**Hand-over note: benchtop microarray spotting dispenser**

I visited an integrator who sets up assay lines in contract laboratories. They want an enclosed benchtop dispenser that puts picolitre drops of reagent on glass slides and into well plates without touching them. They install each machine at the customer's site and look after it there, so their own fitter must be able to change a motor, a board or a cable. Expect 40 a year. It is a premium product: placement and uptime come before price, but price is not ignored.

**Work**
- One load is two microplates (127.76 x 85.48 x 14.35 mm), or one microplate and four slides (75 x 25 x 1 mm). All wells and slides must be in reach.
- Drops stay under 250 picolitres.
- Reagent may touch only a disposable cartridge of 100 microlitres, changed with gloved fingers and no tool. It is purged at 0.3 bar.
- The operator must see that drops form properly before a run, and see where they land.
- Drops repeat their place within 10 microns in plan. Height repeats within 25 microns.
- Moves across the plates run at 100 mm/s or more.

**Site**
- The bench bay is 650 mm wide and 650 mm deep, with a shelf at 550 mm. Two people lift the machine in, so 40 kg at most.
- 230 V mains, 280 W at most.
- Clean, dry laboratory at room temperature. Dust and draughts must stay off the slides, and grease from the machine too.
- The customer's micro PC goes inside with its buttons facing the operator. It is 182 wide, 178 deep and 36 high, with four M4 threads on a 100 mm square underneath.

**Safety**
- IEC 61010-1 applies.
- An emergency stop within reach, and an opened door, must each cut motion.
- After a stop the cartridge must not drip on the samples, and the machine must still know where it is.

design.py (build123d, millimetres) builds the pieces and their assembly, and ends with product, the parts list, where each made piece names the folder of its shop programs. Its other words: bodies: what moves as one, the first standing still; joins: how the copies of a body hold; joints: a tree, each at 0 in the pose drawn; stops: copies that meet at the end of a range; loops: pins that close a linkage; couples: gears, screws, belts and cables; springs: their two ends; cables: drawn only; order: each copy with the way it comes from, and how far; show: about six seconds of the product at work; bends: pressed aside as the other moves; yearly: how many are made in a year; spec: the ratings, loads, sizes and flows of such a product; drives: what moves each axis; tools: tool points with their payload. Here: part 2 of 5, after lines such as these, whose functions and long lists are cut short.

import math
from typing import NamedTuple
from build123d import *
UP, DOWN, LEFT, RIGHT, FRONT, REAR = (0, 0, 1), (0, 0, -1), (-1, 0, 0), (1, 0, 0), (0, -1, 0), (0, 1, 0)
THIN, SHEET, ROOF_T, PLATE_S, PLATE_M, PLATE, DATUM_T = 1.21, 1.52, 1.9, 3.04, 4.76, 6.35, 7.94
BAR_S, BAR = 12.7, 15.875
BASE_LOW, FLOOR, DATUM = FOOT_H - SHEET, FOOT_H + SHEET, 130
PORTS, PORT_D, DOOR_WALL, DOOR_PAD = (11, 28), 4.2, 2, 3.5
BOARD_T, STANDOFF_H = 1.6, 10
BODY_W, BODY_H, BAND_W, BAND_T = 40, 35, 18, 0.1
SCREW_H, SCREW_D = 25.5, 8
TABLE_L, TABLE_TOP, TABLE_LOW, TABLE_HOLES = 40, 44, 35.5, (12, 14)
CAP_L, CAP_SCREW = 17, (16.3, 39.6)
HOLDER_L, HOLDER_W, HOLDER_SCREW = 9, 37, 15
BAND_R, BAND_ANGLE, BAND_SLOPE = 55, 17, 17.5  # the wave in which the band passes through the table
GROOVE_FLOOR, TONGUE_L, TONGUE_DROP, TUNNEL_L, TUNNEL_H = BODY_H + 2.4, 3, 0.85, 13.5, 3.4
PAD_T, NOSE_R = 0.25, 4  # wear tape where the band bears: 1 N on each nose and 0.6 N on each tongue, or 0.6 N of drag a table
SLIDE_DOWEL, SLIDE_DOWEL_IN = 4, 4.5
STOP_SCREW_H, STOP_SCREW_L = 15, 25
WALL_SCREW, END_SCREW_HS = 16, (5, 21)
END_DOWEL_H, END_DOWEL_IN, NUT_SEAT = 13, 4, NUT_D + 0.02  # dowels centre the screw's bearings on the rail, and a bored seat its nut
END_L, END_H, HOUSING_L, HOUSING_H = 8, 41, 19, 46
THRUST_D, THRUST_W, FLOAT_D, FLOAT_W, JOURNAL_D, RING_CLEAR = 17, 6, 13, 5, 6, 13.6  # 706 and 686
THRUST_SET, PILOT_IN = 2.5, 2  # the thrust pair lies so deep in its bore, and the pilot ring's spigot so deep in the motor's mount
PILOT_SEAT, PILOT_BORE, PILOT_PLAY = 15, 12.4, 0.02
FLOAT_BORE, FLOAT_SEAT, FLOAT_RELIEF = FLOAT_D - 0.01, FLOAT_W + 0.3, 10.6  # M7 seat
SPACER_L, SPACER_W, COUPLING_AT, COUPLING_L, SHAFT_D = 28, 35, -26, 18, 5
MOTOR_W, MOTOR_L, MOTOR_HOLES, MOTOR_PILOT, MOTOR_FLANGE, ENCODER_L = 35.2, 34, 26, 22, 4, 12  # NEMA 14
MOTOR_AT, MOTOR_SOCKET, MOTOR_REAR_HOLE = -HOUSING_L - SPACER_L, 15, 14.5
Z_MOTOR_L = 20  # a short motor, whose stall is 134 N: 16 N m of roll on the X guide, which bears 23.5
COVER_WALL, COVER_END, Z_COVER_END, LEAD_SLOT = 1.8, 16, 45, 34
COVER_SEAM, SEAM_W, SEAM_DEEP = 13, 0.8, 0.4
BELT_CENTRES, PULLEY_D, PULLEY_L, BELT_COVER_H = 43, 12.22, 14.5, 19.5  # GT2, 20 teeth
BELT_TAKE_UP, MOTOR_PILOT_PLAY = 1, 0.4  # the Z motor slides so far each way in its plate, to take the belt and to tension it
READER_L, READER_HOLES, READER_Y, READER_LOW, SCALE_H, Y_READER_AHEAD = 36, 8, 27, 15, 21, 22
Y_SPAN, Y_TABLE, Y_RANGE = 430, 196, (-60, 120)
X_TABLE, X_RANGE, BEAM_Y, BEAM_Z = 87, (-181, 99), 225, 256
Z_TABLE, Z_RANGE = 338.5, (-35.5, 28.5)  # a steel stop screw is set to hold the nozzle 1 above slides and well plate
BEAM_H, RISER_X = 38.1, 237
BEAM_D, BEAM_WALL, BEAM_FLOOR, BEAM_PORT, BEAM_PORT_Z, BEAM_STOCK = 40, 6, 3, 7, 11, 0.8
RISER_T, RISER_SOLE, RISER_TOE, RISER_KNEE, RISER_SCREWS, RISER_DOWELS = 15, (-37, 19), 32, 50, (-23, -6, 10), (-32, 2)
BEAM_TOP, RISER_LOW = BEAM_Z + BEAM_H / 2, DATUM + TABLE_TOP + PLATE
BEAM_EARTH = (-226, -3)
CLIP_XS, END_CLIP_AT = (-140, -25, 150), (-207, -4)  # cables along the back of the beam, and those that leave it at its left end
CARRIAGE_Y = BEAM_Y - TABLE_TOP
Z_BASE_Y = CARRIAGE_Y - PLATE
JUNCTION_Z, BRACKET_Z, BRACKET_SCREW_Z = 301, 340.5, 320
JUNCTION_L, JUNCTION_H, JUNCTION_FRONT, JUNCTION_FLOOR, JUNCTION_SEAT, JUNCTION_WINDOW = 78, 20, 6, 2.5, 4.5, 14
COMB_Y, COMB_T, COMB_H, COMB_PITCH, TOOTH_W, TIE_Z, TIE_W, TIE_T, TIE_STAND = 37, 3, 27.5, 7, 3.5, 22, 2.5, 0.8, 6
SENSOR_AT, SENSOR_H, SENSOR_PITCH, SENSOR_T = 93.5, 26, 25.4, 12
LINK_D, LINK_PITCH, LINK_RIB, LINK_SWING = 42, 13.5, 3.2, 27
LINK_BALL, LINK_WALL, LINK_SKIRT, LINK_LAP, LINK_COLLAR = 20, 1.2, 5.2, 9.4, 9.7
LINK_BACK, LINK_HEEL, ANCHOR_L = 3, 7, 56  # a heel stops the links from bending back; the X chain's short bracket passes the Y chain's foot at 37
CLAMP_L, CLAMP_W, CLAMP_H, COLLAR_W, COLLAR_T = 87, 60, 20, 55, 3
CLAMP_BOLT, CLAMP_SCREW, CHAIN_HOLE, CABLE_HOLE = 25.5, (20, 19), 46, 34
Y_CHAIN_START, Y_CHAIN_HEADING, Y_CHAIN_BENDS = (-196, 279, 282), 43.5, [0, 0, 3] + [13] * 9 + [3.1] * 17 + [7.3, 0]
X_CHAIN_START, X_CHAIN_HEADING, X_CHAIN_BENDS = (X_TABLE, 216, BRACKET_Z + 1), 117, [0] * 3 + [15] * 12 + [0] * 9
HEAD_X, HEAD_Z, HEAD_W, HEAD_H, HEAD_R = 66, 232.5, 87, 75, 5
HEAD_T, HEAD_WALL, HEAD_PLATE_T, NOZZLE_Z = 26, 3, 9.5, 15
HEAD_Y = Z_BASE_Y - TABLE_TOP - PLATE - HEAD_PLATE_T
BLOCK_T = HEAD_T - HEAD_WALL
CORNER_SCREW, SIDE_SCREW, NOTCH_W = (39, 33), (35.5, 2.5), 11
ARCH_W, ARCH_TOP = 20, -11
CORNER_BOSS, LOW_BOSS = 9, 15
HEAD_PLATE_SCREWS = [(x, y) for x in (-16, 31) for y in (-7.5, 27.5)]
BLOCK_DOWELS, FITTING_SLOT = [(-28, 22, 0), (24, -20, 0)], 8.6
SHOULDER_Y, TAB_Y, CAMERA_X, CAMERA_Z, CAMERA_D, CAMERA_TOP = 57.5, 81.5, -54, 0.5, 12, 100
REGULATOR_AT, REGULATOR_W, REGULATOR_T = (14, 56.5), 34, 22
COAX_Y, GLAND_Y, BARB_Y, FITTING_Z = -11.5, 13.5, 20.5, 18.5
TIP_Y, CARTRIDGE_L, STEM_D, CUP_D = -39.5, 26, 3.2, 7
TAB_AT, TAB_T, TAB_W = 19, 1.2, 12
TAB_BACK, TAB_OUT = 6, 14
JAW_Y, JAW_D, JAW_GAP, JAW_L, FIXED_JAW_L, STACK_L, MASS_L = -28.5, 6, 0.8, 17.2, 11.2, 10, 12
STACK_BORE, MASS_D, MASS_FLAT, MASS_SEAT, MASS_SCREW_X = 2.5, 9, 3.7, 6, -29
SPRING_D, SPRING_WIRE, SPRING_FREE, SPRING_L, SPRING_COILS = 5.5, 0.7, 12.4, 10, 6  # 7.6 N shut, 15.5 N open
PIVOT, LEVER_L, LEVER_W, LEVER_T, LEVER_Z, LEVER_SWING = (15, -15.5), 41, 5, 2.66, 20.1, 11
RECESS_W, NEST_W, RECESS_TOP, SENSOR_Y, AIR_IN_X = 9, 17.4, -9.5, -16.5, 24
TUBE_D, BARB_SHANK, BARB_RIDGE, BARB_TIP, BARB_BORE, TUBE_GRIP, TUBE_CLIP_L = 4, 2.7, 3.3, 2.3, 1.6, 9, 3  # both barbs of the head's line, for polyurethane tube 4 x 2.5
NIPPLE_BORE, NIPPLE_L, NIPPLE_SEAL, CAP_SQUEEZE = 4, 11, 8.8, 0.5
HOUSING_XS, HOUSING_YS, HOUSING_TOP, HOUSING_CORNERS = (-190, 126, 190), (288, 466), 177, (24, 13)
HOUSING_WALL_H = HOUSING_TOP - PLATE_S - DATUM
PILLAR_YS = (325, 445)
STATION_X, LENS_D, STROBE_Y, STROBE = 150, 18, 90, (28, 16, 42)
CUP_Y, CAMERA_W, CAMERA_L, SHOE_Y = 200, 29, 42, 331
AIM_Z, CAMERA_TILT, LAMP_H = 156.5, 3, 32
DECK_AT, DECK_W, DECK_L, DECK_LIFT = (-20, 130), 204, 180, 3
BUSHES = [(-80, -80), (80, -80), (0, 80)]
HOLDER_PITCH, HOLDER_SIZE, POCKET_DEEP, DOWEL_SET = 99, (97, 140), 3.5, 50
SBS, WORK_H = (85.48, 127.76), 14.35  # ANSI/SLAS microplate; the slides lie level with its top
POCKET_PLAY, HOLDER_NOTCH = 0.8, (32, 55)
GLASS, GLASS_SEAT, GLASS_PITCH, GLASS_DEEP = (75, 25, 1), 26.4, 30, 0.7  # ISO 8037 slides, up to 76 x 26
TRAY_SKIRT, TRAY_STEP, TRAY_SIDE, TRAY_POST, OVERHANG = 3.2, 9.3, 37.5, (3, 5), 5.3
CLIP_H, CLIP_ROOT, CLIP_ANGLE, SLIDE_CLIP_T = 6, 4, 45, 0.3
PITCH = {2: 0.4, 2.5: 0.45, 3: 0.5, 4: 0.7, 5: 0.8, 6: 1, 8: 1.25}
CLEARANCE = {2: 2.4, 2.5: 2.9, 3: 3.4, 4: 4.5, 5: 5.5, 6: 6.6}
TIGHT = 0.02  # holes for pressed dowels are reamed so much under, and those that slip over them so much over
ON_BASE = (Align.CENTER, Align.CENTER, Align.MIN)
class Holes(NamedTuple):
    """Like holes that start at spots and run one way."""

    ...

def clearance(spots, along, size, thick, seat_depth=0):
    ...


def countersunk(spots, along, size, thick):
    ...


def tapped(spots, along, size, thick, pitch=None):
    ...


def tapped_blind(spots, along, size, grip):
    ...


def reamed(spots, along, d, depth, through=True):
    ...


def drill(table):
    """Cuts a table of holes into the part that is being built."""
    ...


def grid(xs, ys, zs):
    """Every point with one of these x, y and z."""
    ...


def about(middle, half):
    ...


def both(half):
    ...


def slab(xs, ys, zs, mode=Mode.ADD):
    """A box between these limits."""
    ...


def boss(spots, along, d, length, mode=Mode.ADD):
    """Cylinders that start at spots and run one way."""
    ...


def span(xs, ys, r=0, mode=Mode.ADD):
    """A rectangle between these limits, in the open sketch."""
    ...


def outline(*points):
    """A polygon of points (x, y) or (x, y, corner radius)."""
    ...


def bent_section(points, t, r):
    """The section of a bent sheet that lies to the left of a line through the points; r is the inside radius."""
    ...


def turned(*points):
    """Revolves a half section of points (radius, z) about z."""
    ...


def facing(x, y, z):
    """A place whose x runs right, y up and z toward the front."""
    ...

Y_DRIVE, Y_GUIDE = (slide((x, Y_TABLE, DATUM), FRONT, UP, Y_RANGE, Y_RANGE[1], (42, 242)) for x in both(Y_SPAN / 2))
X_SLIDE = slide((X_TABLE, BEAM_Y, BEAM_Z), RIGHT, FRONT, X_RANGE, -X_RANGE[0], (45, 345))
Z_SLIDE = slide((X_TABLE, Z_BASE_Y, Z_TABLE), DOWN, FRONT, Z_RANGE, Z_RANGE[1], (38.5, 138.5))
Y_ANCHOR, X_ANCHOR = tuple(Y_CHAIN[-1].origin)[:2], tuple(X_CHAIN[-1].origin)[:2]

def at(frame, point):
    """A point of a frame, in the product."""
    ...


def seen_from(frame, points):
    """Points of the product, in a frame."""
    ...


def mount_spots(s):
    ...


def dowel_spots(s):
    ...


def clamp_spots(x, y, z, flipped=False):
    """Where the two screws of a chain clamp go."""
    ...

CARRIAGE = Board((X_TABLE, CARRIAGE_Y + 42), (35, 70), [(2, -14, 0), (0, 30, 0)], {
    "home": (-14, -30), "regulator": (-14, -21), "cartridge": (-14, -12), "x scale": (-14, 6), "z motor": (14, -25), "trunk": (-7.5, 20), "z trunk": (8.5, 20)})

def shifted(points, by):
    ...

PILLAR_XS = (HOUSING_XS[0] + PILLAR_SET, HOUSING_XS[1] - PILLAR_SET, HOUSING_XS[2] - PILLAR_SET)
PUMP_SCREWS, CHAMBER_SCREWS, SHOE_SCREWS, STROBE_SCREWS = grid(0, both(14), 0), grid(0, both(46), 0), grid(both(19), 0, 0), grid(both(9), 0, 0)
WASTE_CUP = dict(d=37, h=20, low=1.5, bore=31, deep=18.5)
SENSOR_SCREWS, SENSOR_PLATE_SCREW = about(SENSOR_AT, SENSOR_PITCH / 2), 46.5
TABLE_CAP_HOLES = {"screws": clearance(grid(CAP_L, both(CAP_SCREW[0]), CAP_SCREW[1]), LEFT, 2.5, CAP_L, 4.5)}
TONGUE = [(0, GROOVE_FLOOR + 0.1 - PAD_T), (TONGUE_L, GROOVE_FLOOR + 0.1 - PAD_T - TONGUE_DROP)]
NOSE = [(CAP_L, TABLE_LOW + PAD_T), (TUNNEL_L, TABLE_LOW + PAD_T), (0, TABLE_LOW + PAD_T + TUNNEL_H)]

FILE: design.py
def make_table_cap(holes=TABLE_CAP_HOLES):
    """Its tongue lifts the band into the table's groove, and its nose lays it back on the lips."""
    tunnel = outline(*TONGUE, (TONGUE_L, TABLE_LOW), (CAP_L, TABLE_LOW), NOSE[0], (*NOSE[1], NOSE_R), NOSE[2])
    with BuildPart() as cap:
        slab((0, CAP_L), both(BODY_W / 2), (TABLE_LOW, TABLE_TOP - 0.5))
        chamfer(cap.edges().filter_by(Axis.Y).group_by(Axis.X)[-1].sort_by(Axis.Z)[-1], 0.6)
        extrude(Plane.XZ * tunnel, BAND_W / 2 + 0.5, both=True, mode=Mode.SUBTRACT)
        drill(holes)
    return cap.part


def slide_pad(line):
    with BuildPart() as pad:
        extrude(Plane.XZ * bent_section(line, PAD_T, NOSE_R), BAND_W / 2 + 0.3, both=True)
    return pad.part


def make_nose_pad():
    return slide_pad([*NOSE[:2], (0.7 * TUNNEL_L, NOSE[1][1] + 0.3 * TUNNEL_H)])


def make_tongue_pad():
    return slide_pad(TONGUE)


BAND_HOLDER_HOLES = {"screws": clearance(grid(0, both(HOLDER_SCREW), PLATE_S), DOWN, 3, PLATE_S)}


def make_band_holder(holes=BAND_HOLDER_HOLES):
    with BuildPart() as holder:
        with BuildSketch():
            RectangleRounded(HOLDER_L, HOLDER_W + 2, 1)
        extrude(amount=PLATE_S)
        drill(holes)
    return holder.part


def seal_band(s):
    """A flat strip, drawn as it lies: taut on the lips, with an elastic wave (180 MPa) that travels inside the table and its caps.

    The near holder's screws pass through its tab; its plain end is threaded through the table, pulled taut and clamped.
    """
    angle = math.radians(BAND_ANGLE)
    foot = TABLE_L / 2 + CAP_L - BAND_R * math.tan(angle / 2)
    crest, rise = foot - BAND_SLOPE * math.cos(angle), BAND_SLOPE * math.sin(angle)
    wave = [(s.table + x, z) for x, z in ((-foot, 0), (-crest, rise), (crest, rise), (foot, 0))]
    with BuildPart() as band:
        extrude(Plane.XZ * bent_section([(0, 0), *wave, (s.length, 0)], BAND_T, BAND_R), BAND_W / 2, both=True)
        slab((0, HOLDER_L), both(HOLDER_W / 2), (0, BAND_T))
        boss(grid(HOLDER_L / 2, both(HOLDER_SCREW), 0), UP, CLEARANCE[3], BAND_T, Mode.SUBTRACT)
    return band.part


def make_y_band():
    return seal_band(Y_DRIVE)


def make_x_band():
    return seal_band(X_SLIDE)


def make_z_band():
    return seal_band(Z_SLIDE)


END_DOWELS = reamed(grid(both(WALL_SCREW), END_DOWEL_H, 0), UP, 3 - TIGHT, END_DOWEL_IN + 0.5, False)
END_BLOCK_HOLES = {
    "screws": clearance(grid(both(WALL_SCREW), END_SCREW_HS, END_L), DOWN, 3, END_L, 3.2),
    "dowels": END_DOWELS,
}


def make_end_block(holes=END_BLOCK_HOLES):
    with BuildPart() as block:
        with BuildSketch():
            span(both(BODY_W / 2), (0, END_H), 0.5)
        extrude(amount=END_L)
        turned_seat = [(0, 0), (FLOAT_BORE / 2 + 0.3, 0), (FLOAT_BORE / 2, 0.3), (FLOAT_BORE / 2, FLOAT_SEAT), (FLOAT_RELIEF / 2, FLOAT_SEAT),
                       (FLOAT_RELIEF / 2, FLOAT_SEAT + 1), (0, FLOAT_SEAT + 1)]
        revolve(Pos(0, SCREW_H, 0) * Plane.XZ.location * outline(*turned_seat), Axis((0, SCREW_H, 0), UP), mode=Mode.SUBTRACT)  # floating bearing
        drill(holes)
    return block.part


STOP_BLOCK_HOLES = {**END_BLOCK_HOLES, "stop": tapped([(0, STOP_SCREW_H, END_L)], DOWN, 4, END_L)}


def make_stop_block(holes=STOP_BLOCK_HOLES):  # the Z slide's lower end block, with the stop screw
    return make_end_block(holes)


MOTOR_SQUARE = grid(both(MOTOR_HOLES / 2), both(MOTOR_HOLES / 2), 0)
THRUST_FLOOR = HOUSING_L - THRUST_SET - 2 * THRUST_W
BEARING_BLOCK_HOLES = {
    "screws": clearance(grid(both(WALL_SCREW), END_SCREW_HS, HOUSING_L), DOWN, 3, HOUSING_L, 4.5),
    "motor": tapped_blind([(x, y + SCREW_H, HOUSING_L) for x, y, _ in MOTOR_SQUARE], DOWN, 3, 8),
    "dowels": END_DOWELS,
}


def make_bearing_block(holes=BEARING_BLOCK_HOLES):
    floor, top = THRUST_FLOOR, HOUSING_L
    with BuildPart() as block:
        with BuildSketch():
            span(both(BODY_W / 2), (0, HOUSING_H), 1)
        extrude(amount=top)
        seat = [(0, 0), (RING_CLEAR / 2, 0), (RING_CLEAR / 2, floor), (THRUST_D / 2, floor), (THRUST_D / 2, top - 0.3), (THRUST_D / 2 + 0.3, top), (0, top)]
        revolve(Pos(0, SCREW_H, 0) * Plane.XZ.location * outline(*seat), Axis((0, SCREW_H, 0), UP), mode=Mode.SUBTRACT)  # thrust pair
        drill(holes)
    return block.part


PILOT_L, PILOT_D, SPIGOT_D, PILOT_CHAMFER = THRUST_SET + PILOT_IN, THRUST_D - PILOT_PLAY, PILOT_SEAT - PILOT_PLAY, 0.3


def make_pilot_ring():
    """It lies in the bearing's bore and centres the motor's mount on its spigot; its shoulder is faced to nip the thrust pair by 0.02 when the mount lies on the block."""
    a, b, s, c = PILOT_BORE / 2, PILOT_D / 2, SPIGOT_D / 2, PILOT_CHAMFER
    with BuildPart() as ring:
        turned((a, 0), (b - c, 0), (b, c), (b, THRUST_SET), (s, THRUST_SET), (s, PILOT_L - c), (s - c, PILOT_L), (a, PILOT_L))
    return ring.part


def pilot_seat(length):
    """The bore for the pilot ring's spigot in a motor's mount, from z = 0 up."""
    r = PILOT_SEAT / 2
    return Solid.revolve((Plane.XZ * outline((0, 0), (r + 0.3, 0), (r, 0.3), (r, length), (0, length))).face(), 360, Axis.Z)


COUPLING_SCREWS = (4, COUPLING_L - 4)
MOTOR_SPACER_HOLES = {
    "screws": clearance([(x, y, SPACER_L) for x, y, _ in MOTOR_SQUARE], DOWN, 3, SPACER_L),
    "key": Holes(grid(0, SPACER_W / 2, [-COUPLING_AT - HOUSING_L + k for k in COUPLING_SCREWS]), FRONT, 6, 9),
}
SPACER_BORE, SPACER_FLOOR = MOTOR_PILOT + 0.03, 4


def make_motor_spacer(holes=MOTOR_SPACER_HOLES):
    r = SPACER_BORE / 2
    with BuildPart() as spacer:
        with BuildSketch():
            RectangleRounded(SPACER_W, SPACER_W, 2)
        extrude(amount=SPACER_L)
        bore = [(0, SPACER_FLOOR), (r, SPACER_FLOOR), (r, SPACER_L - 0.3), (r + 0.3, SPACER_L), (0, SPACER_L)]
        revolve(Plane.XZ * outline(*bore), Axis.Z, mode=Mode.SUBTRACT)
        add(pilot_seat(SPACER_FLOOR), mode=Mode.SUBTRACT)
        drill(holes)
    return spacer.part


def motor_cover_holes(length, end):
    return {"screws": clearance(grid(0, about(SCREW_H, MOTOR_REAR_HOLE), length), DOWN, 3, end)}


COVER_L, Z_COVER_L = SPACER_L + MOTOR_L + COVER_END, Z_MOTOR_L + Z_COVER_END
MOTOR_COVER_HOLES = {
    **motor_cover_holes(COVER_L, COVER_END),
    "side plug": Holes([(BODY_W / 2, SCREW_H, SPACER_L + MOTOR_SOCKET)], LEFT, 17, COVER_WALL),
}
Z_LEAD = (12.5, SCREW_H + 5)
Z_MOTOR_COVER_HOLES = {**motor_cover_holes(Z_COVER_L, Z_COVER_END), "lead": Holes([(-Z_LEAD[0], Z_LEAD[1], Z_COVER_L)], DOWN, 10, COVER_WALL)}  # it passes the lead's plug


def motor_sleeve(length, end, holes, slot=0, seam=0):
    with BuildPart() as cover:
        with BuildSketch():
            span(both(BODY_W / 2), (0, HOUSING_H), 1)
        extrude(amount=length)
        chamfer(cover.edges().group_by(Axis.Z)[-1], 0.6)
        with BuildSketch():
            span(both(BODY_W / 2 - COVER_WALL), (COVER_WALL, HOUSING_H - COVER_WALL), 0.5)
        extrude(amount=length - COVER_WALL, mode=Mode.SUBTRACT)
        boss(grid(0, about(SCREW_H, MOTOR_REAR_HOLE), length - end), UP, 6.4, end - 1)
        if seam:
            with BuildSketch(Plane.XY.offset(seam)):
                span(both(BODY_W / 2 + 1), (-1, HOUSING_H + 1))
                span(both(BODY_W / 2 - SEAM_DEEP), (SEAM_DEEP, HOUSING_H - SEAM_DEEP), 1 - SEAM_DEEP, Mode.SUBTRACT)
            extrude(amount=SEAM_W / 2, both=True, mode=Mode.SUBTRACT)
        if slot:  # its underside is open, so that it slides off over the Y motor's lead and grommet
            slab(both(LEAD_SLOT / 2), (0, COVER_WALL), (0, slot), Mode.SUBTRACT)
        drill(holes)
    return cover.part


def make_motor_cover(holes=MOTOR_COVER_HOLES):
    return motor_sleeve(COVER_L, COVER_END, holes, SPACER_L + MOTOR_SOCKET + LEAD_SLOT / 2, COVER_SEAM)


def make_z_motor_cover(holes=Z_MOTOR_COVER_HOLES):
    return motor_sleeve(Z_COVER_L, Z_COVER_END, holes)


BELT_COVER_SCREWS = grid(-BELT_CENTRES / 2, (5, HOUSING_H - 5), PLATE_M)
BELT_BOX = (-BELT_CENTRES - BODY_W / 2, BODY_W / 2)
Z_MOTOR_SCREWS = clearance([(x - BELT_CENTRES, y + SCREW_H, PLATE_M) for x, y, _ in MOTOR_SQUARE], DOWN, 3, PLATE_M)  # they are tightened from the belt's side
MOTOR_PLATE_HOLES = {
    "block": clearance([(x, y + SCREW_H, PLATE_M) for x, y, _ in MOTOR_SQUARE], DOWN, 3, PLATE_M),
    "cover": tapped(BELT_COVER_SCREWS, DOWN, 3, PLATE_M),
}


def motor_plate_outline():
    with BuildSketch() as sketch:
        span(BELT_BOX, (0, HOUSING_H), 1)
        with Locations((0, SCREW_H)):
            Circle(RING_CLEAR / 2, mode=Mode.SUBTRACT)
        with Locations((-BELT_CENTRES, SCREW_H)):
            SlotCenterToCenter(2 * BELT_TAKE_UP, MOTOR_PILOT + MOTOR_PILOT_PLAY, mode=Mode.SUBTRACT)
    return sketch.sketch


def take_up_slots():
    with BuildSketch() as sketch:
        with Locations(*[(x, y) for x, y, _ in Z_MOTOR_SCREWS.spots]):
            SlotCenterToCenter(2 * BELT_TAKE_UP, Z_MOTOR_SCREWS.d)
    return sketch.sketch


def make_motor_plate(holes=MOTOR_PLATE_HOLES):
    with BuildPart() as plate:
        extrude(motor_plate_outline(), PLATE_M)
        extrude(take_up_slots(), PLATE_M, mode=Mode.SUBTRACT)
        add(Pos(0, SCREW_H, 0) * pilot_seat(PLATE_M), mode=Mode.SUBTRACT)
        drill(holes)
    return plate.part


BELT_COVER_HOLES = {"screws": clearance([(x, y, BELT_COVER_H) for x, y, _ in BELT_COVER_SCREWS], DOWN, 3, BELT_COVER_H, 3.5)}


def make_belt_cover(holes=BELT_COVER_HOLES):
    with BuildPart() as cover:
        with BuildSketch():
            span(BELT_BOX, (0, HOUSING_H), 1)
        extrude(amount=BELT_COVER_H)
        chamfer(cover.edges().group_by(Axis.Z)[-1], 0.6)
        with BuildSketch():
            span((BELT_BOX[0] + COVER_WALL, BELT_BOX[1] - COVER_WALL), (COVER_WALL, HOUSING_H - COVER_WALL), 0.5)
        extrude(amount=BELT_COVER_H - COVER_WALL, mode=Mode.SUBTRACT)
        boss([(x, y, 0) for x, y, _ in BELT_COVER_SCREWS], UP, 9, BELT_COVER_H - 1)
        drill(holes)
    return cover.part


SENSOR_PLATE_HOLES = {"screws": clearance(grid((*SENSOR_SCREWS, SENSOR_PLATE_SCREW), SENSOR_H, PLATE_S), DOWN, 3, PLATE_S)}


def make_sensor_plate(holes=SENSOR_PLATE_HOLES):
    with BuildPart() as plate:
        with BuildSketch():
            span((SENSOR_PLATE_SCREW - 6, SENSOR_AT + 18), about(SENSOR_H + 3, 11), 2)
        extrude(amount=PLATE_S)
        drill(holes)
    return plate.part


# ---------------------------------------------------------------- Beam and carriage


def table_fixing(across):
    """A plate's screws and dowels on a slide's table; across says that the slide runs along the plate's y."""
    a, b = TABLE_HOLES[::-1] if across else TABLE_HOLES
    dowels = grid(both(a), 0, PLATE) if across else grid(0, both(b), PLATE)
    return {"table": countersunk(grid(both(a), both(b), PLATE), DOWN, 4, PLATE), "dowels": reamed(dowels, DOWN, 3 + TIGHT, PLATE)}


RISER_ON_FOOT = (RISER_X + RISER_T / 2 - Y_SPAN / 2, BEAM_Y - Y_TABLE)


def foot_plate_holes(hand):
    """The left foot is dowelled to its table and squares the bridge; the right one finds its place on its table before it is screwed down."""
    table = table_fixing(True)
    if hand > 0:
        table = {"table": clearance(table["table"].spots, DOWN, 4, PLATE), "dowels": Holes(table["dowels"].spots, DOWN, 3.6, PLATE)}
    return {**table, "reader": clearance(grid(hand * READER_Y, about(-Y_READER_AHEAD, READER_HOLES), PLATE), DOWN, 3, PLATE),
            "riser": clearance(grid(hand * RISER_ON_FOOT[0], [RISER_ON_FOOT[1] + k for k in RISER_SCREWS], 0), UP, 4, PLATE),
            "riser dowels": reamed(grid(hand * RISER_ON_FOOT[0], [RISER_ON_FOOT[1] + k for k in RISER_DOWELS], PLATE), DOWN, 3 + TIGHT, PLATE)}


LEFT_FOOT_HOLES, RIGHT_FOOT_HOLES = foot_plate_holes(-1), foot_plate_holes(1)


def foot_plate(hand, holes):
    w, out, nose, end = BODY_W / 2, RISER_ON_FOOT[0] + RISER_T / 2, -Y_READER_AHEAD - READER_HOLES - 6, RISER_ON_FOOT[1] + RISER_SOLE[1]
    with BuildPart() as plate:
        extrude(outline((-w, -TABLE_L / 2, 2), (w + 1, -TABLE_L / 2, 4), (w + 1, nose, 2), (out, nose, 2), (out, end, 1), (-w, end, 2)), PLATE)
        if hand < 0:
            mirror(about=Plane.YZ, mode=Mode.REPLACE)
        drill(holes)
    return plate.part


def make_left_foot(holes=LEFT_FOOT_HOLES):
    return foot_plate(-1, holes)


def make_right_foot(holes=RIGHT_FOOT_HOLES):
    return foot_plate(1, holes)


BEAM_PORTS = [(y, z) for y in (BEAM_PORT, BEAM_D - BEAM_PORT) for z in both(BEAM_PORT_Z)]


def riser_holes(hand):
    face, way = (RISER_T, DOWN) if hand > 0 else (0, UP)
    return {"beam": countersunk([(y, BEAM_Z - RISER_LOW + z, face) for y, z in BEAM_PORTS], way, 5, RISER_T),
            "foot": tapped_blind(grid(RISER_SCREWS, 0, RISER_T / 2), REAR, 4, 10),
            "dowels": reamed(grid(RISER_DOWELS, 0, RISER_T / 2), REAR, 3 - TIGHT, 4.5, False)}


LEFT_RISER_HOLES, RIGHT_RISER_HOLES = riser_holes(-1), riser_holes(1)


def make_left_riser(holes=LEFT_RISER_HOLES):
    top, (toe, heel) = BEAM_TOP - RISER_LOW, RISER_SOLE
    with BuildPart() as riser:
        extrude(outline((toe, 0), (heel, 0), (BEAM_D, RISER_TOE, 10), (BEAM_D, top, 1), (0, top), (0, RISER_KNEE, 6.5), (toe, RISER_TOE, 10)), RISER_T)
        drill(holes)
    return riser.part


def make_right_riser(holes=RIGHT_RISER_HOLES):
    return make_left_riser(holes)


CHAIN_PLATE_SCREW, CHAIN_PLATE_SET = 20, 18
BEAM_BAR_HOLES = {
    "slide": tapped_blind(seen_from(Pos(0, BEAM_Y, BEAM_Z), mount_spots(X_SLIDE)), REAR, 3, 5),
    "dowels": reamed(seen_from(Pos(0, BEAM_Y, BEAM_Z), dowel_spots(X_SLIDE)), REAR, SLIDE_DOWEL - TIGHT, BEAM_WALL),
    "chains": tapped(grid((*about(Y_CHAIN_START[0], CHAIN_PLATE_SCREW), *about(X_ANCHOR[0], CHAIN_PLATE_SCREW)), CHAIN_PLATE_SET, BEAM_H / 2), DOWN, 4, BEAM_WALL),
    "screw's tip": Holes([(x, y - BEAM_Y, z) for x, y, z in clamp_spots(*Y_CHAIN_START[:2], BEAM_H / 2)[1:]], DOWN, 4, 3, False),  # under the Y chain's clamp
    "earth": tapped([(BEAM_EARTH[0], BEAM_D, BEAM_EARTH[1])], FRONT, 4, BEAM_WALL),
    "clips": tapped([*grid(CLIP_XS, BEAM_D, 0), (END_CLIP_AT[0], BEAM_D, END_CLIP_AT[1])], FRONT, 3, BEAM_WALL),
    **{name: Holes([(k * RISER_X, *p) for p in BEAM_PORTS], (-k, 0, 0), PORT_D, 16, True, 5, PITCH[5], 13) for name, k in (("left end", -1), ("right end", 1))},
}


def beam_profile(stock=0):
    """A box with a screw port in each corner; x runs to the rear, and the front carries the stock for its facing."""
    h, x, z = BEAM_H / 2, BEAM_PORT + PORT_D, BEAM_PORT_Z - PORT_D
    half = [(x, BEAM_FLOOR - h), (x, -z), (BEAM_WALL, -z), (BEAM_WALL, z), (x, z), (x, h - BEAM_WALL)]
    shell, room = outline((-stock, -h), (BEAM_D, -h, 1), (BEAM_D, h, 1), (-stock, h)), outline(*[(a, b, 1) for a, b in half], *[(BEAM_D - a, b, 1) for a, b in half[::-1]])
    with BuildSketch() as profile:
        add(shell)
        add(room, mode=Mode.SUBTRACT)
        with Locations(*BEAM_PORTS):
            Circle(PORT_D / 2, mode=Mode.SUBTRACT)
    return profile.sketch


def make_beam_bar(holes=BEAM_BAR_HOLES):  # its front, ends and dowel holes are milled in one clamping
    with BuildPart() as bar:
        extrude(Plane.YZ * beam_profile(), RISER_X, both=True)
        drill(holes)
    return bar.part


def chain_plate_holes(y, flipped):
    return {"beam": clearance(grid(both(CHAIN_PLATE_SCREW), BEAM_Y + CHAIN_PLATE_SET - y, PLATE_S), DOWN, 4, PLATE_S),
            "clamp": tapped(clamp_spots(0, 0, PLATE_S, flipped), DOWN, 3, PLATE_S)}


Y_CHAIN_PLATE_HOLES, X_CHAIN_PLATE_HOLES = chain_plate_holes(Y_CHAIN_START[1], False), chain_plate_holes(X_ANCHOR[1], True)


def chain_plate(y, way, holes):
    with BuildPart() as plate:
        with BuildSketch():
            span(both(CLAMP_W / 2), (BEAM_Y + 8 - y, CLAMP_W / 2), 3)
            Circle(way / 2, mode=Mode.SUBTRACT)
        extrude(amount=PLATE_S)
        drill(holes)
    return plate.part


def make_y_chain_plate(holes=Y_CHAIN_PLATE_HOLES):
    return chain_plate(Y_CHAIN_START[1], CABLE_HOLE, holes)


def make_x_chain_plate(holes=X_CHAIN_PLATE_HOLES):
    return chain_plate(X_ANCHOR[1], CHAIN_HOLE, holes)


CHAIN_COLLAR_HOLES = {"screws": clearance(clamp_spots(0, 0, COLLAR_T), DOWN, 3, COLLAR_T)}


def make_chain_collar(holes=CHAIN_COLLAR_HOLES):
    with BuildPart() as collar:
        with BuildSketch():
            RectangleRounded(COLLAR_W, COLLAR_W, 6)
            Circle(CABLE_HOLE / 2 - 2, mode=Mode.SUBTRACT)  # keeps the cables off the plate's edge
        extrude(amount=COLLAR_T)
        drill(holes)
    return collar.part


def clamp_holes(length):
    return {"screw": clearance([(*CLAMP_SCREW, CLAMP_H)], DOWN, 3, CLAMP_H, 3.5)._replace(d=3.8, seat=6.6),
            "bolts": clearance(grid(length / 2, both(CLAMP_BOLT), CLAMP_H / 2), LEFT, 4, length / 2)}


def clamp_half(length):
    """Half of a bracket in which a chain's end swivels; its inner rib lies between the end link's two collars."""
    r, low, high = LINK_D / 2 + 0.3, LINK_COLLAR + 1.3, LINK_PITCH + 0.7
    with BuildPart() as half:
        slab((0, length / 2), both(CLAMP_W / 2), (0, CLAMP_H))
        chamfer(half.edges().filter_by(Axis.X), 0.8)
        bore = outline((0, 0), (r, 0), (r, low), (r - 2, low), (r - 2, high), (r, high), (r, CLAMP_H), (0, CLAMP_H))
        revolve(Plane.XZ * bore, Axis.Z, mode=Mode.SUBTRACT)
        if length > ANCHOR_L:
            with BuildSketch(Plane.XY.offset(CLAMP_H)):
                span((LINK_D / 2 + 5, length / 2 - 3), both(13), 3)
            extrude(amount=2.5 - CLAMP_H, mode=Mode.SUBTRACT)
        drill(clamp_holes(length))
    return half.part


def make_chain_clamp():
    return clamp_half(CLAMP_L)


def make_anchor_clamp():
    return clamp_half(ANCHOR_L)


CARRIAGE_FRAME = facing(X_TABLE, CARRIAGE_Y, BEAM_Z)
JUNCTION_SCREW, BRACKET_SCREW = 15, 11

CARRIAGE_PLATE_HOLES = {
    **table_fixing(False),
    "slide": tapped(seen_from(CARRIAGE_FRAME, mount_spots(Z_SLIDE)), DOWN, 3, PLATE),
    "slide dowels": reamed(seen_from(CARRIAGE_FRAME, dowel_spots(Z_SLIDE)), DOWN, SLIDE_DOWEL - TIGHT, PLATE),
    "reader": countersunk(grid(both(READER_HOLES), READER_Y, PLATE), DOWN, 3, PLATE),
    "junction": countersunk(grid(both(JUNCTION_SCREW), JUNCTION_Z - BEAM_Z, PLATE), DOWN, 3, PLATE),
    "bracket": tapped(grid(both(BRACKET_SCREW), BRACKET_SCREW_Z - BEAM_Z, PLATE), DOWN, 4, PLATE),
}


def make_carriage_plate(holes=CARRIAGE_PLATE_HOLES):
    with BuildPart() as plate:
        with BuildSketch():
            span(both(BODY_W / 2), (-BODY_W / 2, 134), 2)
        extrude(amount=PLATE)
        drill(holes)
    return plate.part


JUNCTION_FRAME = Pos(X_TABLE, CARRIAGE_Y, JUNCTION_Z - JUNCTION_H / 2)
TIED = {"camera": 2.5, "piezo": 2.5, "trunk": 4.5, "z trunk": 4.5, "air": TUBE_D}  # the X chain's lines from left to right, and their diameters
TOOTH_XS = {name: (k - 2) * COMB_PITCH for k, name in enumerate(TIED)}
JUNCTION_BOX_HOLES = {
    "plate": Holes(grid(both(JUNCTION_SCREW), 0, JUNCTION_H / 2), REAR, 4, JUNCTION_FRONT),
    "board": Holes([(x, y, JUNCTION_SEAT) for x, y, _ in shifted(CARRIAGE.screws, (0, CARRIAGE.at[1] - CARRIAGE_Y))], DOWN, 4, JUNCTION_SEAT),
}


def make_junction_box(holes=JUNCTION_BOX_HOLES):
    """A tray for the carriage board, open at its sides and rear for the plugs, with a comb to which the X chain's lines are tied."""
    w, comb = BODY_W / 2, (COMB_Y - COMB_T, COMB_Y)
    with BuildPart() as box:
        slab(both(w), (0, JUNCTION_L), (0, JUNCTION_SEAT + BOARD_T))
        slab(both(w), (0, COMB_Y), (0, JUNCTION_H))
        slab(both(w - COVER_WALL), (JUNCTION_FRONT, JUNCTION_L), (JUNCTION_FLOOR, JUNCTION_H), Mode.SUBTRACT)
        slab(both(w), (JUNCTION_FRONT, comb[0]), (JUNCTION_SEAT + BOARD_T, JUNCTION_WINDOW), Mode.SUBTRACT)
        slab(both(w), comb, (JUNCTION_WINDOW, JUNCTION_H))
        for x in TOOTH_XS.values():
            slab(about(x, TOOTH_W / 2), comb, (JUNCTION_H, COMB_H))
            slab(about(x, TOOTH_W / 2 + TIE_T), comb, (COMB_H - 2, COMB_H))
        boss(JUNCTION_BOX_HOLES["board"].spots, DOWN, 8, JUNCTION_SEAT)
        drill(holes)
    return box.part


BRACKET_REACH = X_CHAIN_START[1] - CARRIAGE_Y
CHAIN_BRACKET_HOLES = {
    "carriage": clearance(grid(both(BRACKET_SCREW), PLATE_S, BRACKET_SCREW_Z - BRACKET_Z), FRONT, 4, PLATE_S),
    "clamp": tapped(clamp_spots(0, BRACKET_REACH, 0), DOWN, 3, PLATE_S),
    "cables": Holes([(0, BRACKET_REACH, 0)], DOWN, CABLE_HOLE, PLATE_S),
}


def make_chain_bracket(holes=CHAIN_BRACKET_HOLES):
    end = BRACKET_REACH + CLAMP_W / 2
    with BuildPart() as bracket:
        extrude(Plane.YZ * bent_section([(end - 5, 0), (0, 0), (0, BRACKET_SCREW_Z - BRACKET_Z - 8)], PLATE_S, 4), BODY_W / 2, both=True)
        with BuildSketch():
            span(both(COLLAR_W / 2), (10, end), 3)
        extrude(amount=-PLATE_S)
        drill(holes)
    return bracket.part


Z_PLATE_FRAME = facing(X_TABLE, Z_BASE_Y - TABLE_TOP, Z_TABLE)
HEAD_FRAME = facing(HEAD_X, HEAD_Y, HEAD_Z)
Z_PLATE_HOLES = {
    **table_fixing(True),
    "head": tapped(seen_from(Z_PLATE_FRAME, [at(HEAD_FRAME, (*p, -HEAD_PLATE_T)) for p in HEAD_PLATE_SCREWS]), DOWN, 4, PLATE),
}


def make_z_plate(holes=Z_PLATE_HOLES):
    w, wing, knee, low = BODY_W / 2, -47, -18, -123
    slope = (-wing - w) * math.tan(math.radians(60))
    with BuildPart() as plate:
        extrude(outline((wing, low, 2), (w, low, 2), (w, TABLE_L / 2, 1), (-w, TABLE_L / 2, 1), (-w, knee, 10), (wing, knee - slope, 10)), PLATE)
        drill(holes)
    return plate.part


# ---------------------------------------------------------------- Head

CORNER_SPOTS = grid(both(CORNER_SCREW[0]), both(CORNER_SCREW[1]), 0)
REGULATOR_SCREWS = [(-14, -6, 0), (14, 14, 0)]  # the lower one stands 6 clear of the air ways
CAMERA_BOSS, LEAD_WAY = ((-63.5, -44.5), (-33.5, SHOULDER_Y), 10.5), (-30, SHOULDER_Y + 4)  # the regulator's lead passes over the shoulder
HEAD_PLATE_HOLES = {
    "z plate": countersunk([(*p, 0) for p in HEAD_PLATE_SCREWS], DOWN, 4, HEAD_PLATE_T),
    "block": tapped(grid(both(SIDE_SCREW[0]), SIDE_SCREW[1], 0), DOWN, 4, HEAD_PLATE_T),
    "covers": tapped(CORNER_SPOTS + shifted(REGULATOR_SCREWS, REGULATOR_AT), DOWN, 2.5, HEAD_PLATE_T),
    "dowels": reamed(BLOCK_DOWELS, DOWN, 3 - TIGHT, 4.5, False),
    "camera": reamed([(CAMERA_X, SHOULDER_Y, CAMERA_Z)], FRONT, CAMERA_D, SHOULDER_Y - CAMERA_BOSS[1][0]),
    "camera screws": tapped(grid(CAMERA_BOSS[0][0], (-15, 30), CAMERA_Z), RIGHT, 3, 4),
}


def make_head_plate(holes=HEAD_PLATE_HOLES):
    w, h, (left, right), (low, _), tab = HEAD_W / 2, HEAD_H / 2, *CAMERA_BOSS[:2], (-2, 32.5)
    with BuildPart() as plate:
        extrude(outline((left, low, 2), (right - 0.5, low, 4), (4 - w, -h, 4), (w, -h, HEAD_R), (w, h, HEAD_R), (tab[1], h, 4), (tab[1], TAB_Y, 3),
                        (tab[0] + 7, TAB_Y, 3), (tab[0], TAB_Y - 13, 4), (tab[0], SHOULDER_Y, 4), (left, SHOULDER_Y, 2)), HEAD_PLATE_T, dir=DOWN)
        with BuildSketch():
            span((left, right), (low, SHOULDER_Y), 2)
        extrude(amount=CAMERA_BOSS[2])
        drill(holes)
    return plate.part


def head_room(gap):
    """The room inside the housing, between its four corner bosses, less a gap all round."""
    w, h = HEAD_W / 2 - HEAD_WALL - gap, HEAD_H / 2 - HEAD_WALL - gap
    x, top, low = HEAD_W / 2 - CORNER_BOSS - gap, HEAD_H / 2 - CORNER_BOSS - gap, LOW_BOSS - HEAD_H / 2 + gap
    half = [(x, -h, 3.4), (x, low, 2.5), (w, low, 3.4), (w, top, 3.4), (x, top, 2.5), (x, h, 3.4)]
    return outline(*half, *[(-a, b, r) for a, b, r in half[::-1]])


LEVER_SLOT = (PIVOT[1] - LEVER_W / 2 - 1.5, PIVOT[1] + (HEAD_W / 2 - PIVOT[0]) * math.tan(math.radians(LEVER_SWING)) + LEVER_W / 2 / math.cos(math.radians(LEVER_SWING)))
HEAD_HOUSING_HOLES = {
    "corners": clearance([(x, y, HEAD_T) for x, y, _ in CORNER_SPOTS], DOWN, 2.5, HEAD_T, 2),
    "barb": Holes([(HEAD_W / 2, BARB_Y, NOZZLE_Z)], LEFT, 9, HEAD_WALL),
    "regulator": Holes(grid((0, AIR_IN_X), HEAD_H / 2, NOZZLE_Z), FRONT, 5, HEAD_WALL),
}


def head_notches():
    """Where the front is cut away for the heads of the clamp block's screws."""
    with BuildSketch(Plane.XY.offset(HEAD_T)) as notches:
        with Locations(*grid(both(SIDE_SCREW[0] + 10), SIDE_SCREW[1], 0)):
            RectangleRounded(20 + NOTCH_W, NOTCH_W, 4)
    return notches.sketch


def make_head_housing(holes=HEAD_HOUSING_HOLES):
    with BuildPart() as housing:
        with BuildSketch():
            RectangleRounded(HEAD_W, HEAD_H, HEAD_R)
            with Locations((0, ARCH_TOP - 25)):
                SlotOverall(50, ARCH_W, rotation=90, mode=Mode.SUBTRACT)
        extrude(amount=HEAD_T)
        extrude(head_room(0), BLOCK_T, mode=Mode.SUBTRACT)
        slab((HEAD_W / 2 - 2 * HEAD_WALL, HEAD_W / 2), LEVER_SLOT, (0, BLOCK_T), Mode.SUBTRACT)
        for y in (COAX_Y, GLAND_Y):  # it slips over the wired clamp block's jack and gland
            slab((-HEAD_W / 2, 2 * HEAD_WALL - HEAD_W / 2), about(y, FITTING_SLOT / 2), (0, BLOCK_T), Mode.SUBTRACT)
        extrude(head_notches(), -HEAD_WALL, mode=Mode.SUBTRACT)
        drill(holes)
    return housing.part


BLOCK_GAP = 0.2
BLOCK_END, BLOCK_W2, BLOCK_H2 = HEAD_W / 2 - CORNER_BOSS - BLOCK_GAP, HEAD_W / 2 - HEAD_WALL - BLOCK_GAP, HEAD_H / 2 - HEAD_WALL - BLOCK_GAP
WIRE_FLOOR, LEVER_FLOOR, RECESS_FLOOR, LEDGE_Y = 12, LEVER_Z - 0.2, NOZZLE_Z - TAB_BACK - 0.05, TIP_Y + TAB_AT
STACK_X, WIRE_WALL = -JAW_GAP - FIXED_JAW_L, 3.3
MASS_X = STACK_X - STACK_L
CLAMP_BLOCK_HOLES = {
    "screws": clearance(grid(both(SIDE_SCREW[0]), SIDE_SCREW[1], BLOCK_T), DOWN, 4, BLOCK_T),
    "pivot": reamed([(*PIVOT, LEVER_FLOOR)], DOWN, 3 - TIGHT, 7, False),
    "dowels": reamed(BLOCK_DOWELS, UP, 3 + TIGHT, 4.5, False),
    "piezo": Holes([(-BLOCK_W2, JAW_Y, NOZZLE_Z)], RIGHT, JAW_D + 0.5, BLOCK_W2 - RECESS_W / 2, seat=MASS_D, seat_depth=BLOCK_W2 + MASS_X),
    "sliding jaw": Holes([(BLOCK_END, JAW_Y, NOZZLE_Z)], LEFT, JAW_D, BLOCK_END - RECESS_W / 2, ream=True),
    "mass screw": tapped_blind([(MASS_SCREW_X, JAW_Y, BLOCK_T)], DOWN, 4, 4),
    "fittings": tapped(grid(-BLOCK_W2, (COAX_Y, GLAND_Y), FITTING_Z), RIGHT, 6, WIRE_WALL + 1, 0.75),
    "plug": tapped_blind([(BLOCK_END, JAW_Y, NOZZLE_Z)], LEFT, 8, 6)._replace(thread=8.2, depth=10.2),
    "sensor": Holes([(-BLOCK_W2, SENSOR_Y, NOZZLE_Z)], RIGHT, 4.1, BLOCK_W2 - NEST_W / 2),
    "air out": reamed([(0, BLOCK_H2, NOZZLE_Z)], FRONT, NIPPLE_BORE, 24, False),
    "cap": Holes([(0, RECESS_TOP, NOZZLE_Z)], REAR, 3, 21),
    "air in": reamed([(AIR_IN_X, BLOCK_H2, NOZZLE_Z)], FRONT, NIPPLE_BORE, BLOCK_H2 - BARB_Y + 2, False),
    "barb": Holes([(BLOCK_W2, BARB_Y, NOZZLE_Z)], LEFT, 4.2, BLOCK_W2 - AIR_IN_X, False, 5, PITCH[5], 7),
}


def make_clamp_block(holes=CLAMP_BLOCK_HOLES):
    top = Plane.XY.offset(BLOCK_T)
    with BuildPart() as block:
        extrude(head_room(BLOCK_GAP), BLOCK_T)
        with BuildSketch(top):  # the cartridge's tab slides in on two ledges, up to the floor
            span(both(RECESS_W / 2), (-HEAD_H, RECESS_TOP))
            span(both(NEST_W / 2), (LEDGE_Y, RECESS_TOP), 1.7)
        extrude(amount=RECESS_FLOOR - BLOCK_T, mode=Mode.SUBTRACT)
        wall = WIRE_WALL - BLOCK_W2
        wires = outline((wall, -19.5, 2.5), (MASS_X - 2, -19.5, 2), (MASS_X - 2, JAW_Y, 2.5), (-13, JAW_Y, 2.5), (-13, 18, 2.5), (wall, 18, 2.5), (wall, 9, 2.5),
                        (-29, 9, 2), (-29, -6, 2), (wall, -6, 2.5))
        extrude(top * wires, WIRE_FLOOR - BLOCK_T, mode=Mode.SUBTRACT)
        lever = outline((10, -32.5, 2.5), (23, -32.5, 2.5), (23, -19.5, 2), (45, -19.5), (45, -7), (10, -7, 2.5))
        extrude(top * lever, LEVER_FLOOR - BLOCK_T, mode=Mode.SUBTRACT)
        with BuildSketch(top):  # the jaw's pin
            with Locations((PIVOT[0] + 1.3, JAW_Y)):
                SlotOverall(6, 2.6)
        extrude(amount=NOZZLE_Z - BLOCK_T, mode=Mode.SUBTRACT)
        drill(holes)
    return block.part


JAW_FIT, NOTCH_R = JAW_D - 0.05, 3.175 / 2
NOTCH_DEEP = STEM_D / 2 - JAW_GAP
FIXED_JAW_HOLES = {"bolt": tapped_blind([(0, 0, -FIXED_JAW_L)], UP, 2, 4)}
SLIDING_JAW_HOLES = {"pin": Holes([(0, JAW_FIT / 2, JAW_GAP - PIVOT[0])], FRONT, 2 - TIGHT, JAW_FIT, ream=True)}


def jaw(length, holes):
    """A plunger whose face, at z = 0, has a C-shaped notch along x, a shade narrower than the stem that beds in it."""
    with BuildPart() as piece:
        turned((0, -length), (JAW_FIT / 2 - 0.3, -length), (JAW_FIT / 2, 0.3 - length), (JAW_FIT / 2, -0.3), (JAW_FIT / 2 - 0.3, 0), (0, 0))
        boss([(-JAW_D, 0, NOTCH_R - NOTCH_DEEP)], RIGHT, 2 * NOTCH_R, 2 * JAW_D, Mode.SUBTRACT)
        drill(holes)
    return piece.part


def make_fixed_jaw(holes=FIXED_JAW_HOLES):
    return jaw(FIXED_JAW_L, holes)


def make_sliding_jaw(holes=SLIDING_JAW_HOLES):
    return jaw(JAW_L, holes)


MASS_FIT, MASS_CHAMFER = MASS_D - 0.03, 0.6
BACKING_MASS_HOLES = {"bolt": clearance([(0, 0, 0)], DOWN, 2, MASS_L, MASS_SEAT)}


def make_backing_mass(holes=BACKING_MASS_HOLES):  # it stops on a shoulder, and a set screw on its flat keeps the jaw's notch upright
    r, c = MASS_FIT / 2, MASS_CHAMFER
    with BuildPart() as mass:
        turned((0, -MASS_L), (r - c, -MASS_L), (r, c - MASS_L), (r, -c), (r - c, 0), (0, 0))
        slab(both(r), (-r, -MASS_FLAT), (-MASS_L, 0), Mode.SUBTRACT)
        drill(holes)
    return mass.part


CLAMP_LEVER_HOLES = {"pivot": Holes([(0, 0, LEVER_T)], DOWN, 3.03, LEVER_T, ream=True)}


def make_clamp_lever(holes=CLAMP_LEVER_HOLES):  # only its tip shows
    drop = PIVOT[1] - JAW_Y
    with BuildPart() as lever:
        with BuildSketch():
            Circle(4)
            span((0, LEVER_L), both(LEVER_W / 2), 2)
            span(both(3.6), (-drop - 2.5, 0), 1)
            with Locations((0, -drop - 2)):
                SlotOverall(7, 2.4, rotation=90, mode=Mode.SUBTRACT)
        extrude(amount=LEVER_T)
        drill(holes)
    return lever.part


STEM_L, FUNNEL_L, CARTRIDGE_WALL = JAW_Y + JAW_D / 2 - TIP_Y, 3, 0.7
ORIFICE, FOIL_D, FOIL_T, TIP_BORE = 0.07, 2.8, 0.15, 1  # the orifice is laser-drilled in a foil that is welded on the tip, not in the tip itself
TAB_L = HEAD_T - NOZZLE_Z + TAB_OUT


def make_cartridge():
    """For 100 microlitres. Its stem is parallel between the jaws; a flat tab sets its height and stands out of the arch for finger and thumb."""
    draft, wall, stem, rim = math.tan(math.radians(0.6)), CARTRIDGE_WALL, STEM_D / 2, CUP_D / 2
    grip, cone, top = STEM_L - JAW_D, STEM_L + FUNNEL_L, TAB_AT + TAB_T
    tip, cup = stem - grip * draft, rim - (CARTRIDGE_L - cone) * draft
    with BuildPart() as cartridge:
        with BuildSketch(Plane.XY.offset(TAB_AT)):
            span(both(TAB_W / 2), (-TAB_L, TAB_BACK), 2)
            Circle(rim - wall / 2, mode=Mode.SUBTRACT)
        extrude(amount=TAB_T)
        turned((TIP_BORE / 2, FOIL_T), (tip, FOIL_T), (stem, grip), (stem, STEM_L), (cup, cone), (rim, TAB_AT), (rim + (CARTRIDGE_L - top) * draft, top), (rim, CARTRIDGE_L),
               (rim - wall, CARTRIDGE_L), (cup - wall, cone + 0.25), (stem - wall + 0.05, STEM_L + 0.25), (tip - wall - 0.02, 1))
    return cartridge.part


CAP_H, CAP_LEAD = RECESS_TOP - TIP_Y - CARTRIDGE_L + CAP_SQUEEZE, 1.2


def make_pressure_cap():
    """A disc on a short neck, which the cartridge's rim squeezes by 11% (2 N); its brim leads the rim in at 31 degrees."""
    face, brim = CUP_D / 2 + 0.3, TAB_BACK - 0.2
    with BuildPart() as cap:  # its spigot is squeezed by 16%
        turned((0.85, -CAP_H), (face, -CAP_H), (brim, CAP_LEAD - CAP_H), (brim - 0.05, CAP_LEAD + 0.7 - CAP_H), (2.3, -2.4), (2.2, 0), (1.68, 0), (1.63, 3.4), (1.35, 4), (0.7, 4))
    return cap.part


def make_jaw_spring():
    with BuildPart() as spring:
        turned((SPRING_D / 2 - SPRING_WIRE, 0), (SPRING_D / 2, 0), (SPRING_D / 2, SPRING_L), (SPRING_D / 2 - SPRING_WIRE, SPRING_L))
    return spring.part


# ---------------------------------------------------------------- Rear housing, drop-check station and deck

HOUSING_WALL_HOLES = {
    "left": clearance(grid(HOUSING_XS[0], PILLAR_YS, HOUSING_WALL_H / 2), RIGHT, 4, SHEET),
    "right": clearance(grid(HOUSING_XS[1], PILLAR_YS, HOUSING_WALL_H / 2), LEFT, 4, SHEET),
}


def make_housing_wall(holes=HOUSING_WALL_HOLES):
    (left, right, _), (front, rear), (a, b) = HOUSING_XS, HOUSING_YS, HOUSING_CORNERS
    with BuildPart() as wall:
        extrude(bent_section([(left, rear), (left, front + a), (left + a, front), (right - b, front), (right, front + b), (right, rear)], SHEET, SHEET), HOUSING_WALL_H)
        drill(holes)
    return wall.part


def sight_line(y):
    """The point of the drop camera's axis at this depth."""
    return Vector(STATION_X, y, AIM_Z + (CUP_Y - y) * math.tan(math.radians(CAMERA_TILT)))


CAMERA_WALL_HOLES = {
    "right": clearance(grid(HOUSING_XS[2], PILLAR_YS, HOUSING_WALL_H / 2), LEFT, 4, SHEET),
    "lens": Holes([(STATION_X, HOUSING_YS[0], sight_line(HOUSING_YS[0]).Z - DATUM)], REAR, LENS_D + 2, SHEET),
}


def make_camera_wall(holes=CAMERA_WALL_HOLES):
    (_, left, right), (front, rear) = HOUSING_XS, HOUSING_YS
    with BuildPart() as wall:
        extrude(bent_section([(left + 0.5, front), (right, front), (right, rear)], SHEET, SHEET), HOUSING_WALL_H)
        drill(holes)
    return wall.part


HOUSING_PILLAR_HOLES = {
    "foot": tapped_blind([(0, 0, 0)], UP, 4, 7),
    "lid": tapped_blind([(0, 0, HOUSING_WALL_H)], DOWN, 3, 7),
    "wall": tapped([(-BAR_S / 2, 0, HOUSING_WALL_H / 2)], RIGHT, 4, BAR_S),
}


def make_housing_pillar(holes=HOUSING_PILLAR_HOLES):
    with BuildPart() as pillar:
        Box(BAR_S, BAR_S, HOUSING_WALL_H, align=ON_BASE)
        drill(holes)
    return pillar.part


HOUSING_LID_HOLES = {
    "pillars": countersunk(grid(PILLAR_XS, PILLAR_YS, PLATE_S), DOWN, 3, PLATE_S),
    "clamp": tapped(clamp_spots(*Y_ANCHOR, PLATE_S, True), DOWN, 3, PLATE_S),
}


def make_housing_lid(holes=HOUSING_LID_HOLES):
    (left, _, right), (front, rear), a = HOUSING_XS, HOUSING_YS, HOUSING_CORNERS[0]
    with BuildPart() as lid:
        extrude(outline((left, rear, 2), (left, front + a, 3), (left + a, front, 3), (right, front, 3), (right, rear, 2)), PLATE_S)
        boss([(*Y_ANCHOR, 0)], UP, CHAIN_HOLE, PLATE_S, Mode.SUBTRACT)
        drill(holes)
    return lid.part


CAMERA_SCREWS = grid(0, both(12), 0)
CAMERA_SEAT = Pos(0, 0, sight_line(SHOE_Y).Z - DATUM) * Rot(-CAMERA_TILT, 0, 0) * Pos(0, 0, -CAMERA_W / 2)
RAMP_W, RAMP_UP, HEAD_SUNK = CAMERA_W + 0.4, at(CAMERA_SEAT, UP) - CAMERA_SEAT.position, 0.7
CAMERA_SHOE_HOLES = {
    "camera": Holes([tuple(p - RAMP_UP * (p.Z + 0.3) / RAMP_UP.Z) for p in (at(CAMERA_SEAT, q) for q in CAMERA_SCREWS)], tuple(RAMP_UP), CLEARANCE[3], PLATE + 1, sink=2.24 * 3 + 2 * HEAD_SUNK),
    "plate": clearance([(x, y, PLATE) for x, y, _ in SHOE_SCREWS], DOWN, 3, PLATE),
}


def shoe_outline():
    with BuildSketch() as sketch:
        RectangleRounded(48, CAMERA_L, 3)
    return sketch.sketch


def make_camera_shoe(holes=CAMERA_SHOE_HOLES):  # the camera lies in a sloping channel
    with BuildPart() as shoe:
        extrude(shoe_outline(), PLATE)
        with Locations(CAMERA_SEAT):
            Box(RAMP_W, 2 * CAMERA_L, PLATE, align=ON_BASE, mode=Mode.SUBTRACT)
        drill(holes)
    return shoe.part


STROBE_BLOCK_HOLES = {
    "screws": clearance([(x, y, STROBE[2]) for x, y, _ in STROBE_SCREWS], DOWN, 3, STROBE[2], STROBE[2] - 24),
    "lamp": Holes([(0, -STROBE[1] / 2, LAMP_H)], REAR, 5.1, STROBE[1], seat=6.2, seat_depth=STROBE[1] / 2),
}


def make_strobe_block(holes=STROBE_BLOCK_HOLES):
    with BuildPart() as block:
        with BuildSketch():
            RectangleRounded(*STROBE[:2], 2)
        extrude(amount=STROBE[2])
        drill(holes)
    return block.part


def make_waste_cup():  # 14 ml, or 140 purged cartridges
    c = WASTE_CUP
    with BuildPart() as cup:
        turned((0, -c["low"]), (c["d"] / 2 - 0.5, -c["low"]), (c["d"] / 2, 0.5 - c["low"]), (c["d"] / 2, c["h"] - 0.5), (c["d"] / 2 - 0.5, c["h"]),
               (c["bore"] / 2, c["h"]), (c["bore"] / 2, c["h"] - c["deep"]), (0, c["h"] - c["deep"]))
    return cup.part


DECK_PLATE_HOLES = {
    "bushes": tapped([(*p, PLATE) for p in BUSHES], DOWN, 10, PLATE, 1),
    "dowels": reamed(grid(both(HOLDER_PITCH / 2), both(DOWEL_SET), PLATE), DOWN, 4 - TIGHT, PLATE),
}


def make_deck_plate(holes=DECK_PLATE_HOLES):
    with BuildPart() as deck:
        with BuildSketch():
            RectangleRounded(DECK_W, DECK_L, 8)
        extrude(amount=PLATE)
        drill(holes)
    return deck.part


LEVELLING_L, LEVELLING_KEY = DECK_LIFT + PLATE + 0.25, 5


def make_levelling_bush():  # threaded M10 x 1 outside
    with BuildPart() as bush:
        turned((0, 0), (4.3, 0), (5, 0.7), (5, LEVELLING_L - 0.7), (4.3, LEVELLING_L), (0, LEVELLING_L))
        with BuildSketch():
            RegularPolygon(LEVELLING_KEY / 2, 6, major_radius=False)
        extrude(amount=LEVELLING_L, mode=Mode.SUBTRACT)
    return bush.part


def relieved(w, l, r):
    """A pocket for a square-cornered plate, with a round relief at each corner."""
    with BuildSketch() as pocket:
        Rectangle(w, l)
        with Locations(*grid(both(w / 2 - r / 2), both(l / 2 - r / 2), 0)):
            Circle(r)
    return pocket.sketch


DOWEL_FIT = 4.03
PLATE_CLIP_X, PLATE_CLIP_T = 10, 0.61
PLATE_HOLDER_HOLES = {
    "dowel": reamed([(0, -DOWEL_SET, PLATE - POCKET_DEEP)], DOWN, DOWEL_FIT, PLATE - POCKET_DEEP),
    "clip": tapped([(PLATE_CLIP_X, HOLDER_SIZE[1] / 2, PLATE / 2)], FRONT, 3, (HOLDER_SIZE[1] - SBS[1]) / 2 - POCKET_PLAY),
}


def dowel_slot():
    """The second dowel only clocks the holder."""
    with BuildSketch() as slot:
        with Locations((0, DOWEL_SET)):
            SlotOverall(8, DOWEL_FIT, rotation=90)
    return slot.sketch


def holder_blank():
    (w, l), (x, y) = [v / 2 for v in HOLDER_SIZE], HOLDER_NOTCH
    with BuildPart() as blank:
        extrude(outline((-w, -l, 4), (w, -l, 4), (w, y, 1), (x, y, 2), (x, l, 1), (-w, l, 4)), PLATE)
    return blank.part


def make_plate_holder(holes=PLATE_HOLDER_HOLES):  # a clip in its notched corner pushes the plate against the left and front walls
    with BuildPart() as holder:
        add(holder_blank())
        extrude(Pos(POCKET_PLAY / 2, POCKET_PLAY / 2, PLATE) * relieved(SBS[0] + POCKET_PLAY, SBS[1] + POCKET_PLAY, 3.5), -POCKET_DEEP, mode=Mode.SUBTRACT)
        extrude(dowel_slot(), PLATE, mode=Mode.SUBTRACT)
        drill(holes)
    return holder.part


GLASS_YS = [(k - 1.5) * GLASS_PITCH for k in range(4)]
GLASS_X, GLASS_Z = TRAY_POST[0] + (GLASS[0] - SBS[0]) / 2, WORK_H - GLASS[2]
SLIDE_CLIP_SET, SLIDE_CLIP_Z, TRAY_HOLLOW = 11.5, TRAY_STEP - CLIP_H / 2, ((-33, 25), both(55), 9)
SLIDE_TRAY_HOLES = {"clips": tapped_blind(grid(TRAY_SIDE, [y - SLIDE_CLIP_SET for y in GLASS_YS], SLIDE_CLIP_Z), LEFT, 3, 6)}


def make_slide_tray(holes=SLIDE_TRAY_HOLES):
    """Each slide lies against a rib in front and a post at the left; both its ends stand free, 4 above the step, for the fingers."""
    w, l, top, bed = SBS[0] / 2, SBS[1] / 2, GLASS_Z + GLASS_DEEP, about(GLASS_X, GLASS[0] / 2 - OVERHANG)
    with BuildPart() as tray:
        with BuildSketch():
            RectangleRounded(*SBS, 3)
        extrude(amount=TRAY_STEP)
        slab((TRAY_SIDE, w), both(l), (TRAY_SKIRT, TRAY_STEP), Mode.SUBTRACT)
        slab(bed, both(l), (TRAY_STEP, top))
        for edge in (y - GLASS[1] / 2 for y in GLASS_YS):
            slab(bed, (edge, edge + GLASS_SEAT), (GLASS_Z, top), Mode.SUBTRACT)
            slab((-w, TRAY_POST[0] - w), (edge, edge + TRAY_POST[1]), (TRAY_STEP, top))
        with BuildSketch():
            span(*TRAY_HOLLOW[:2], 8.5)
        extrude(amount=TRAY_HOLLOW[2], mode=Mode.SUBTRACT)
        drill(holes)
    return tray.part
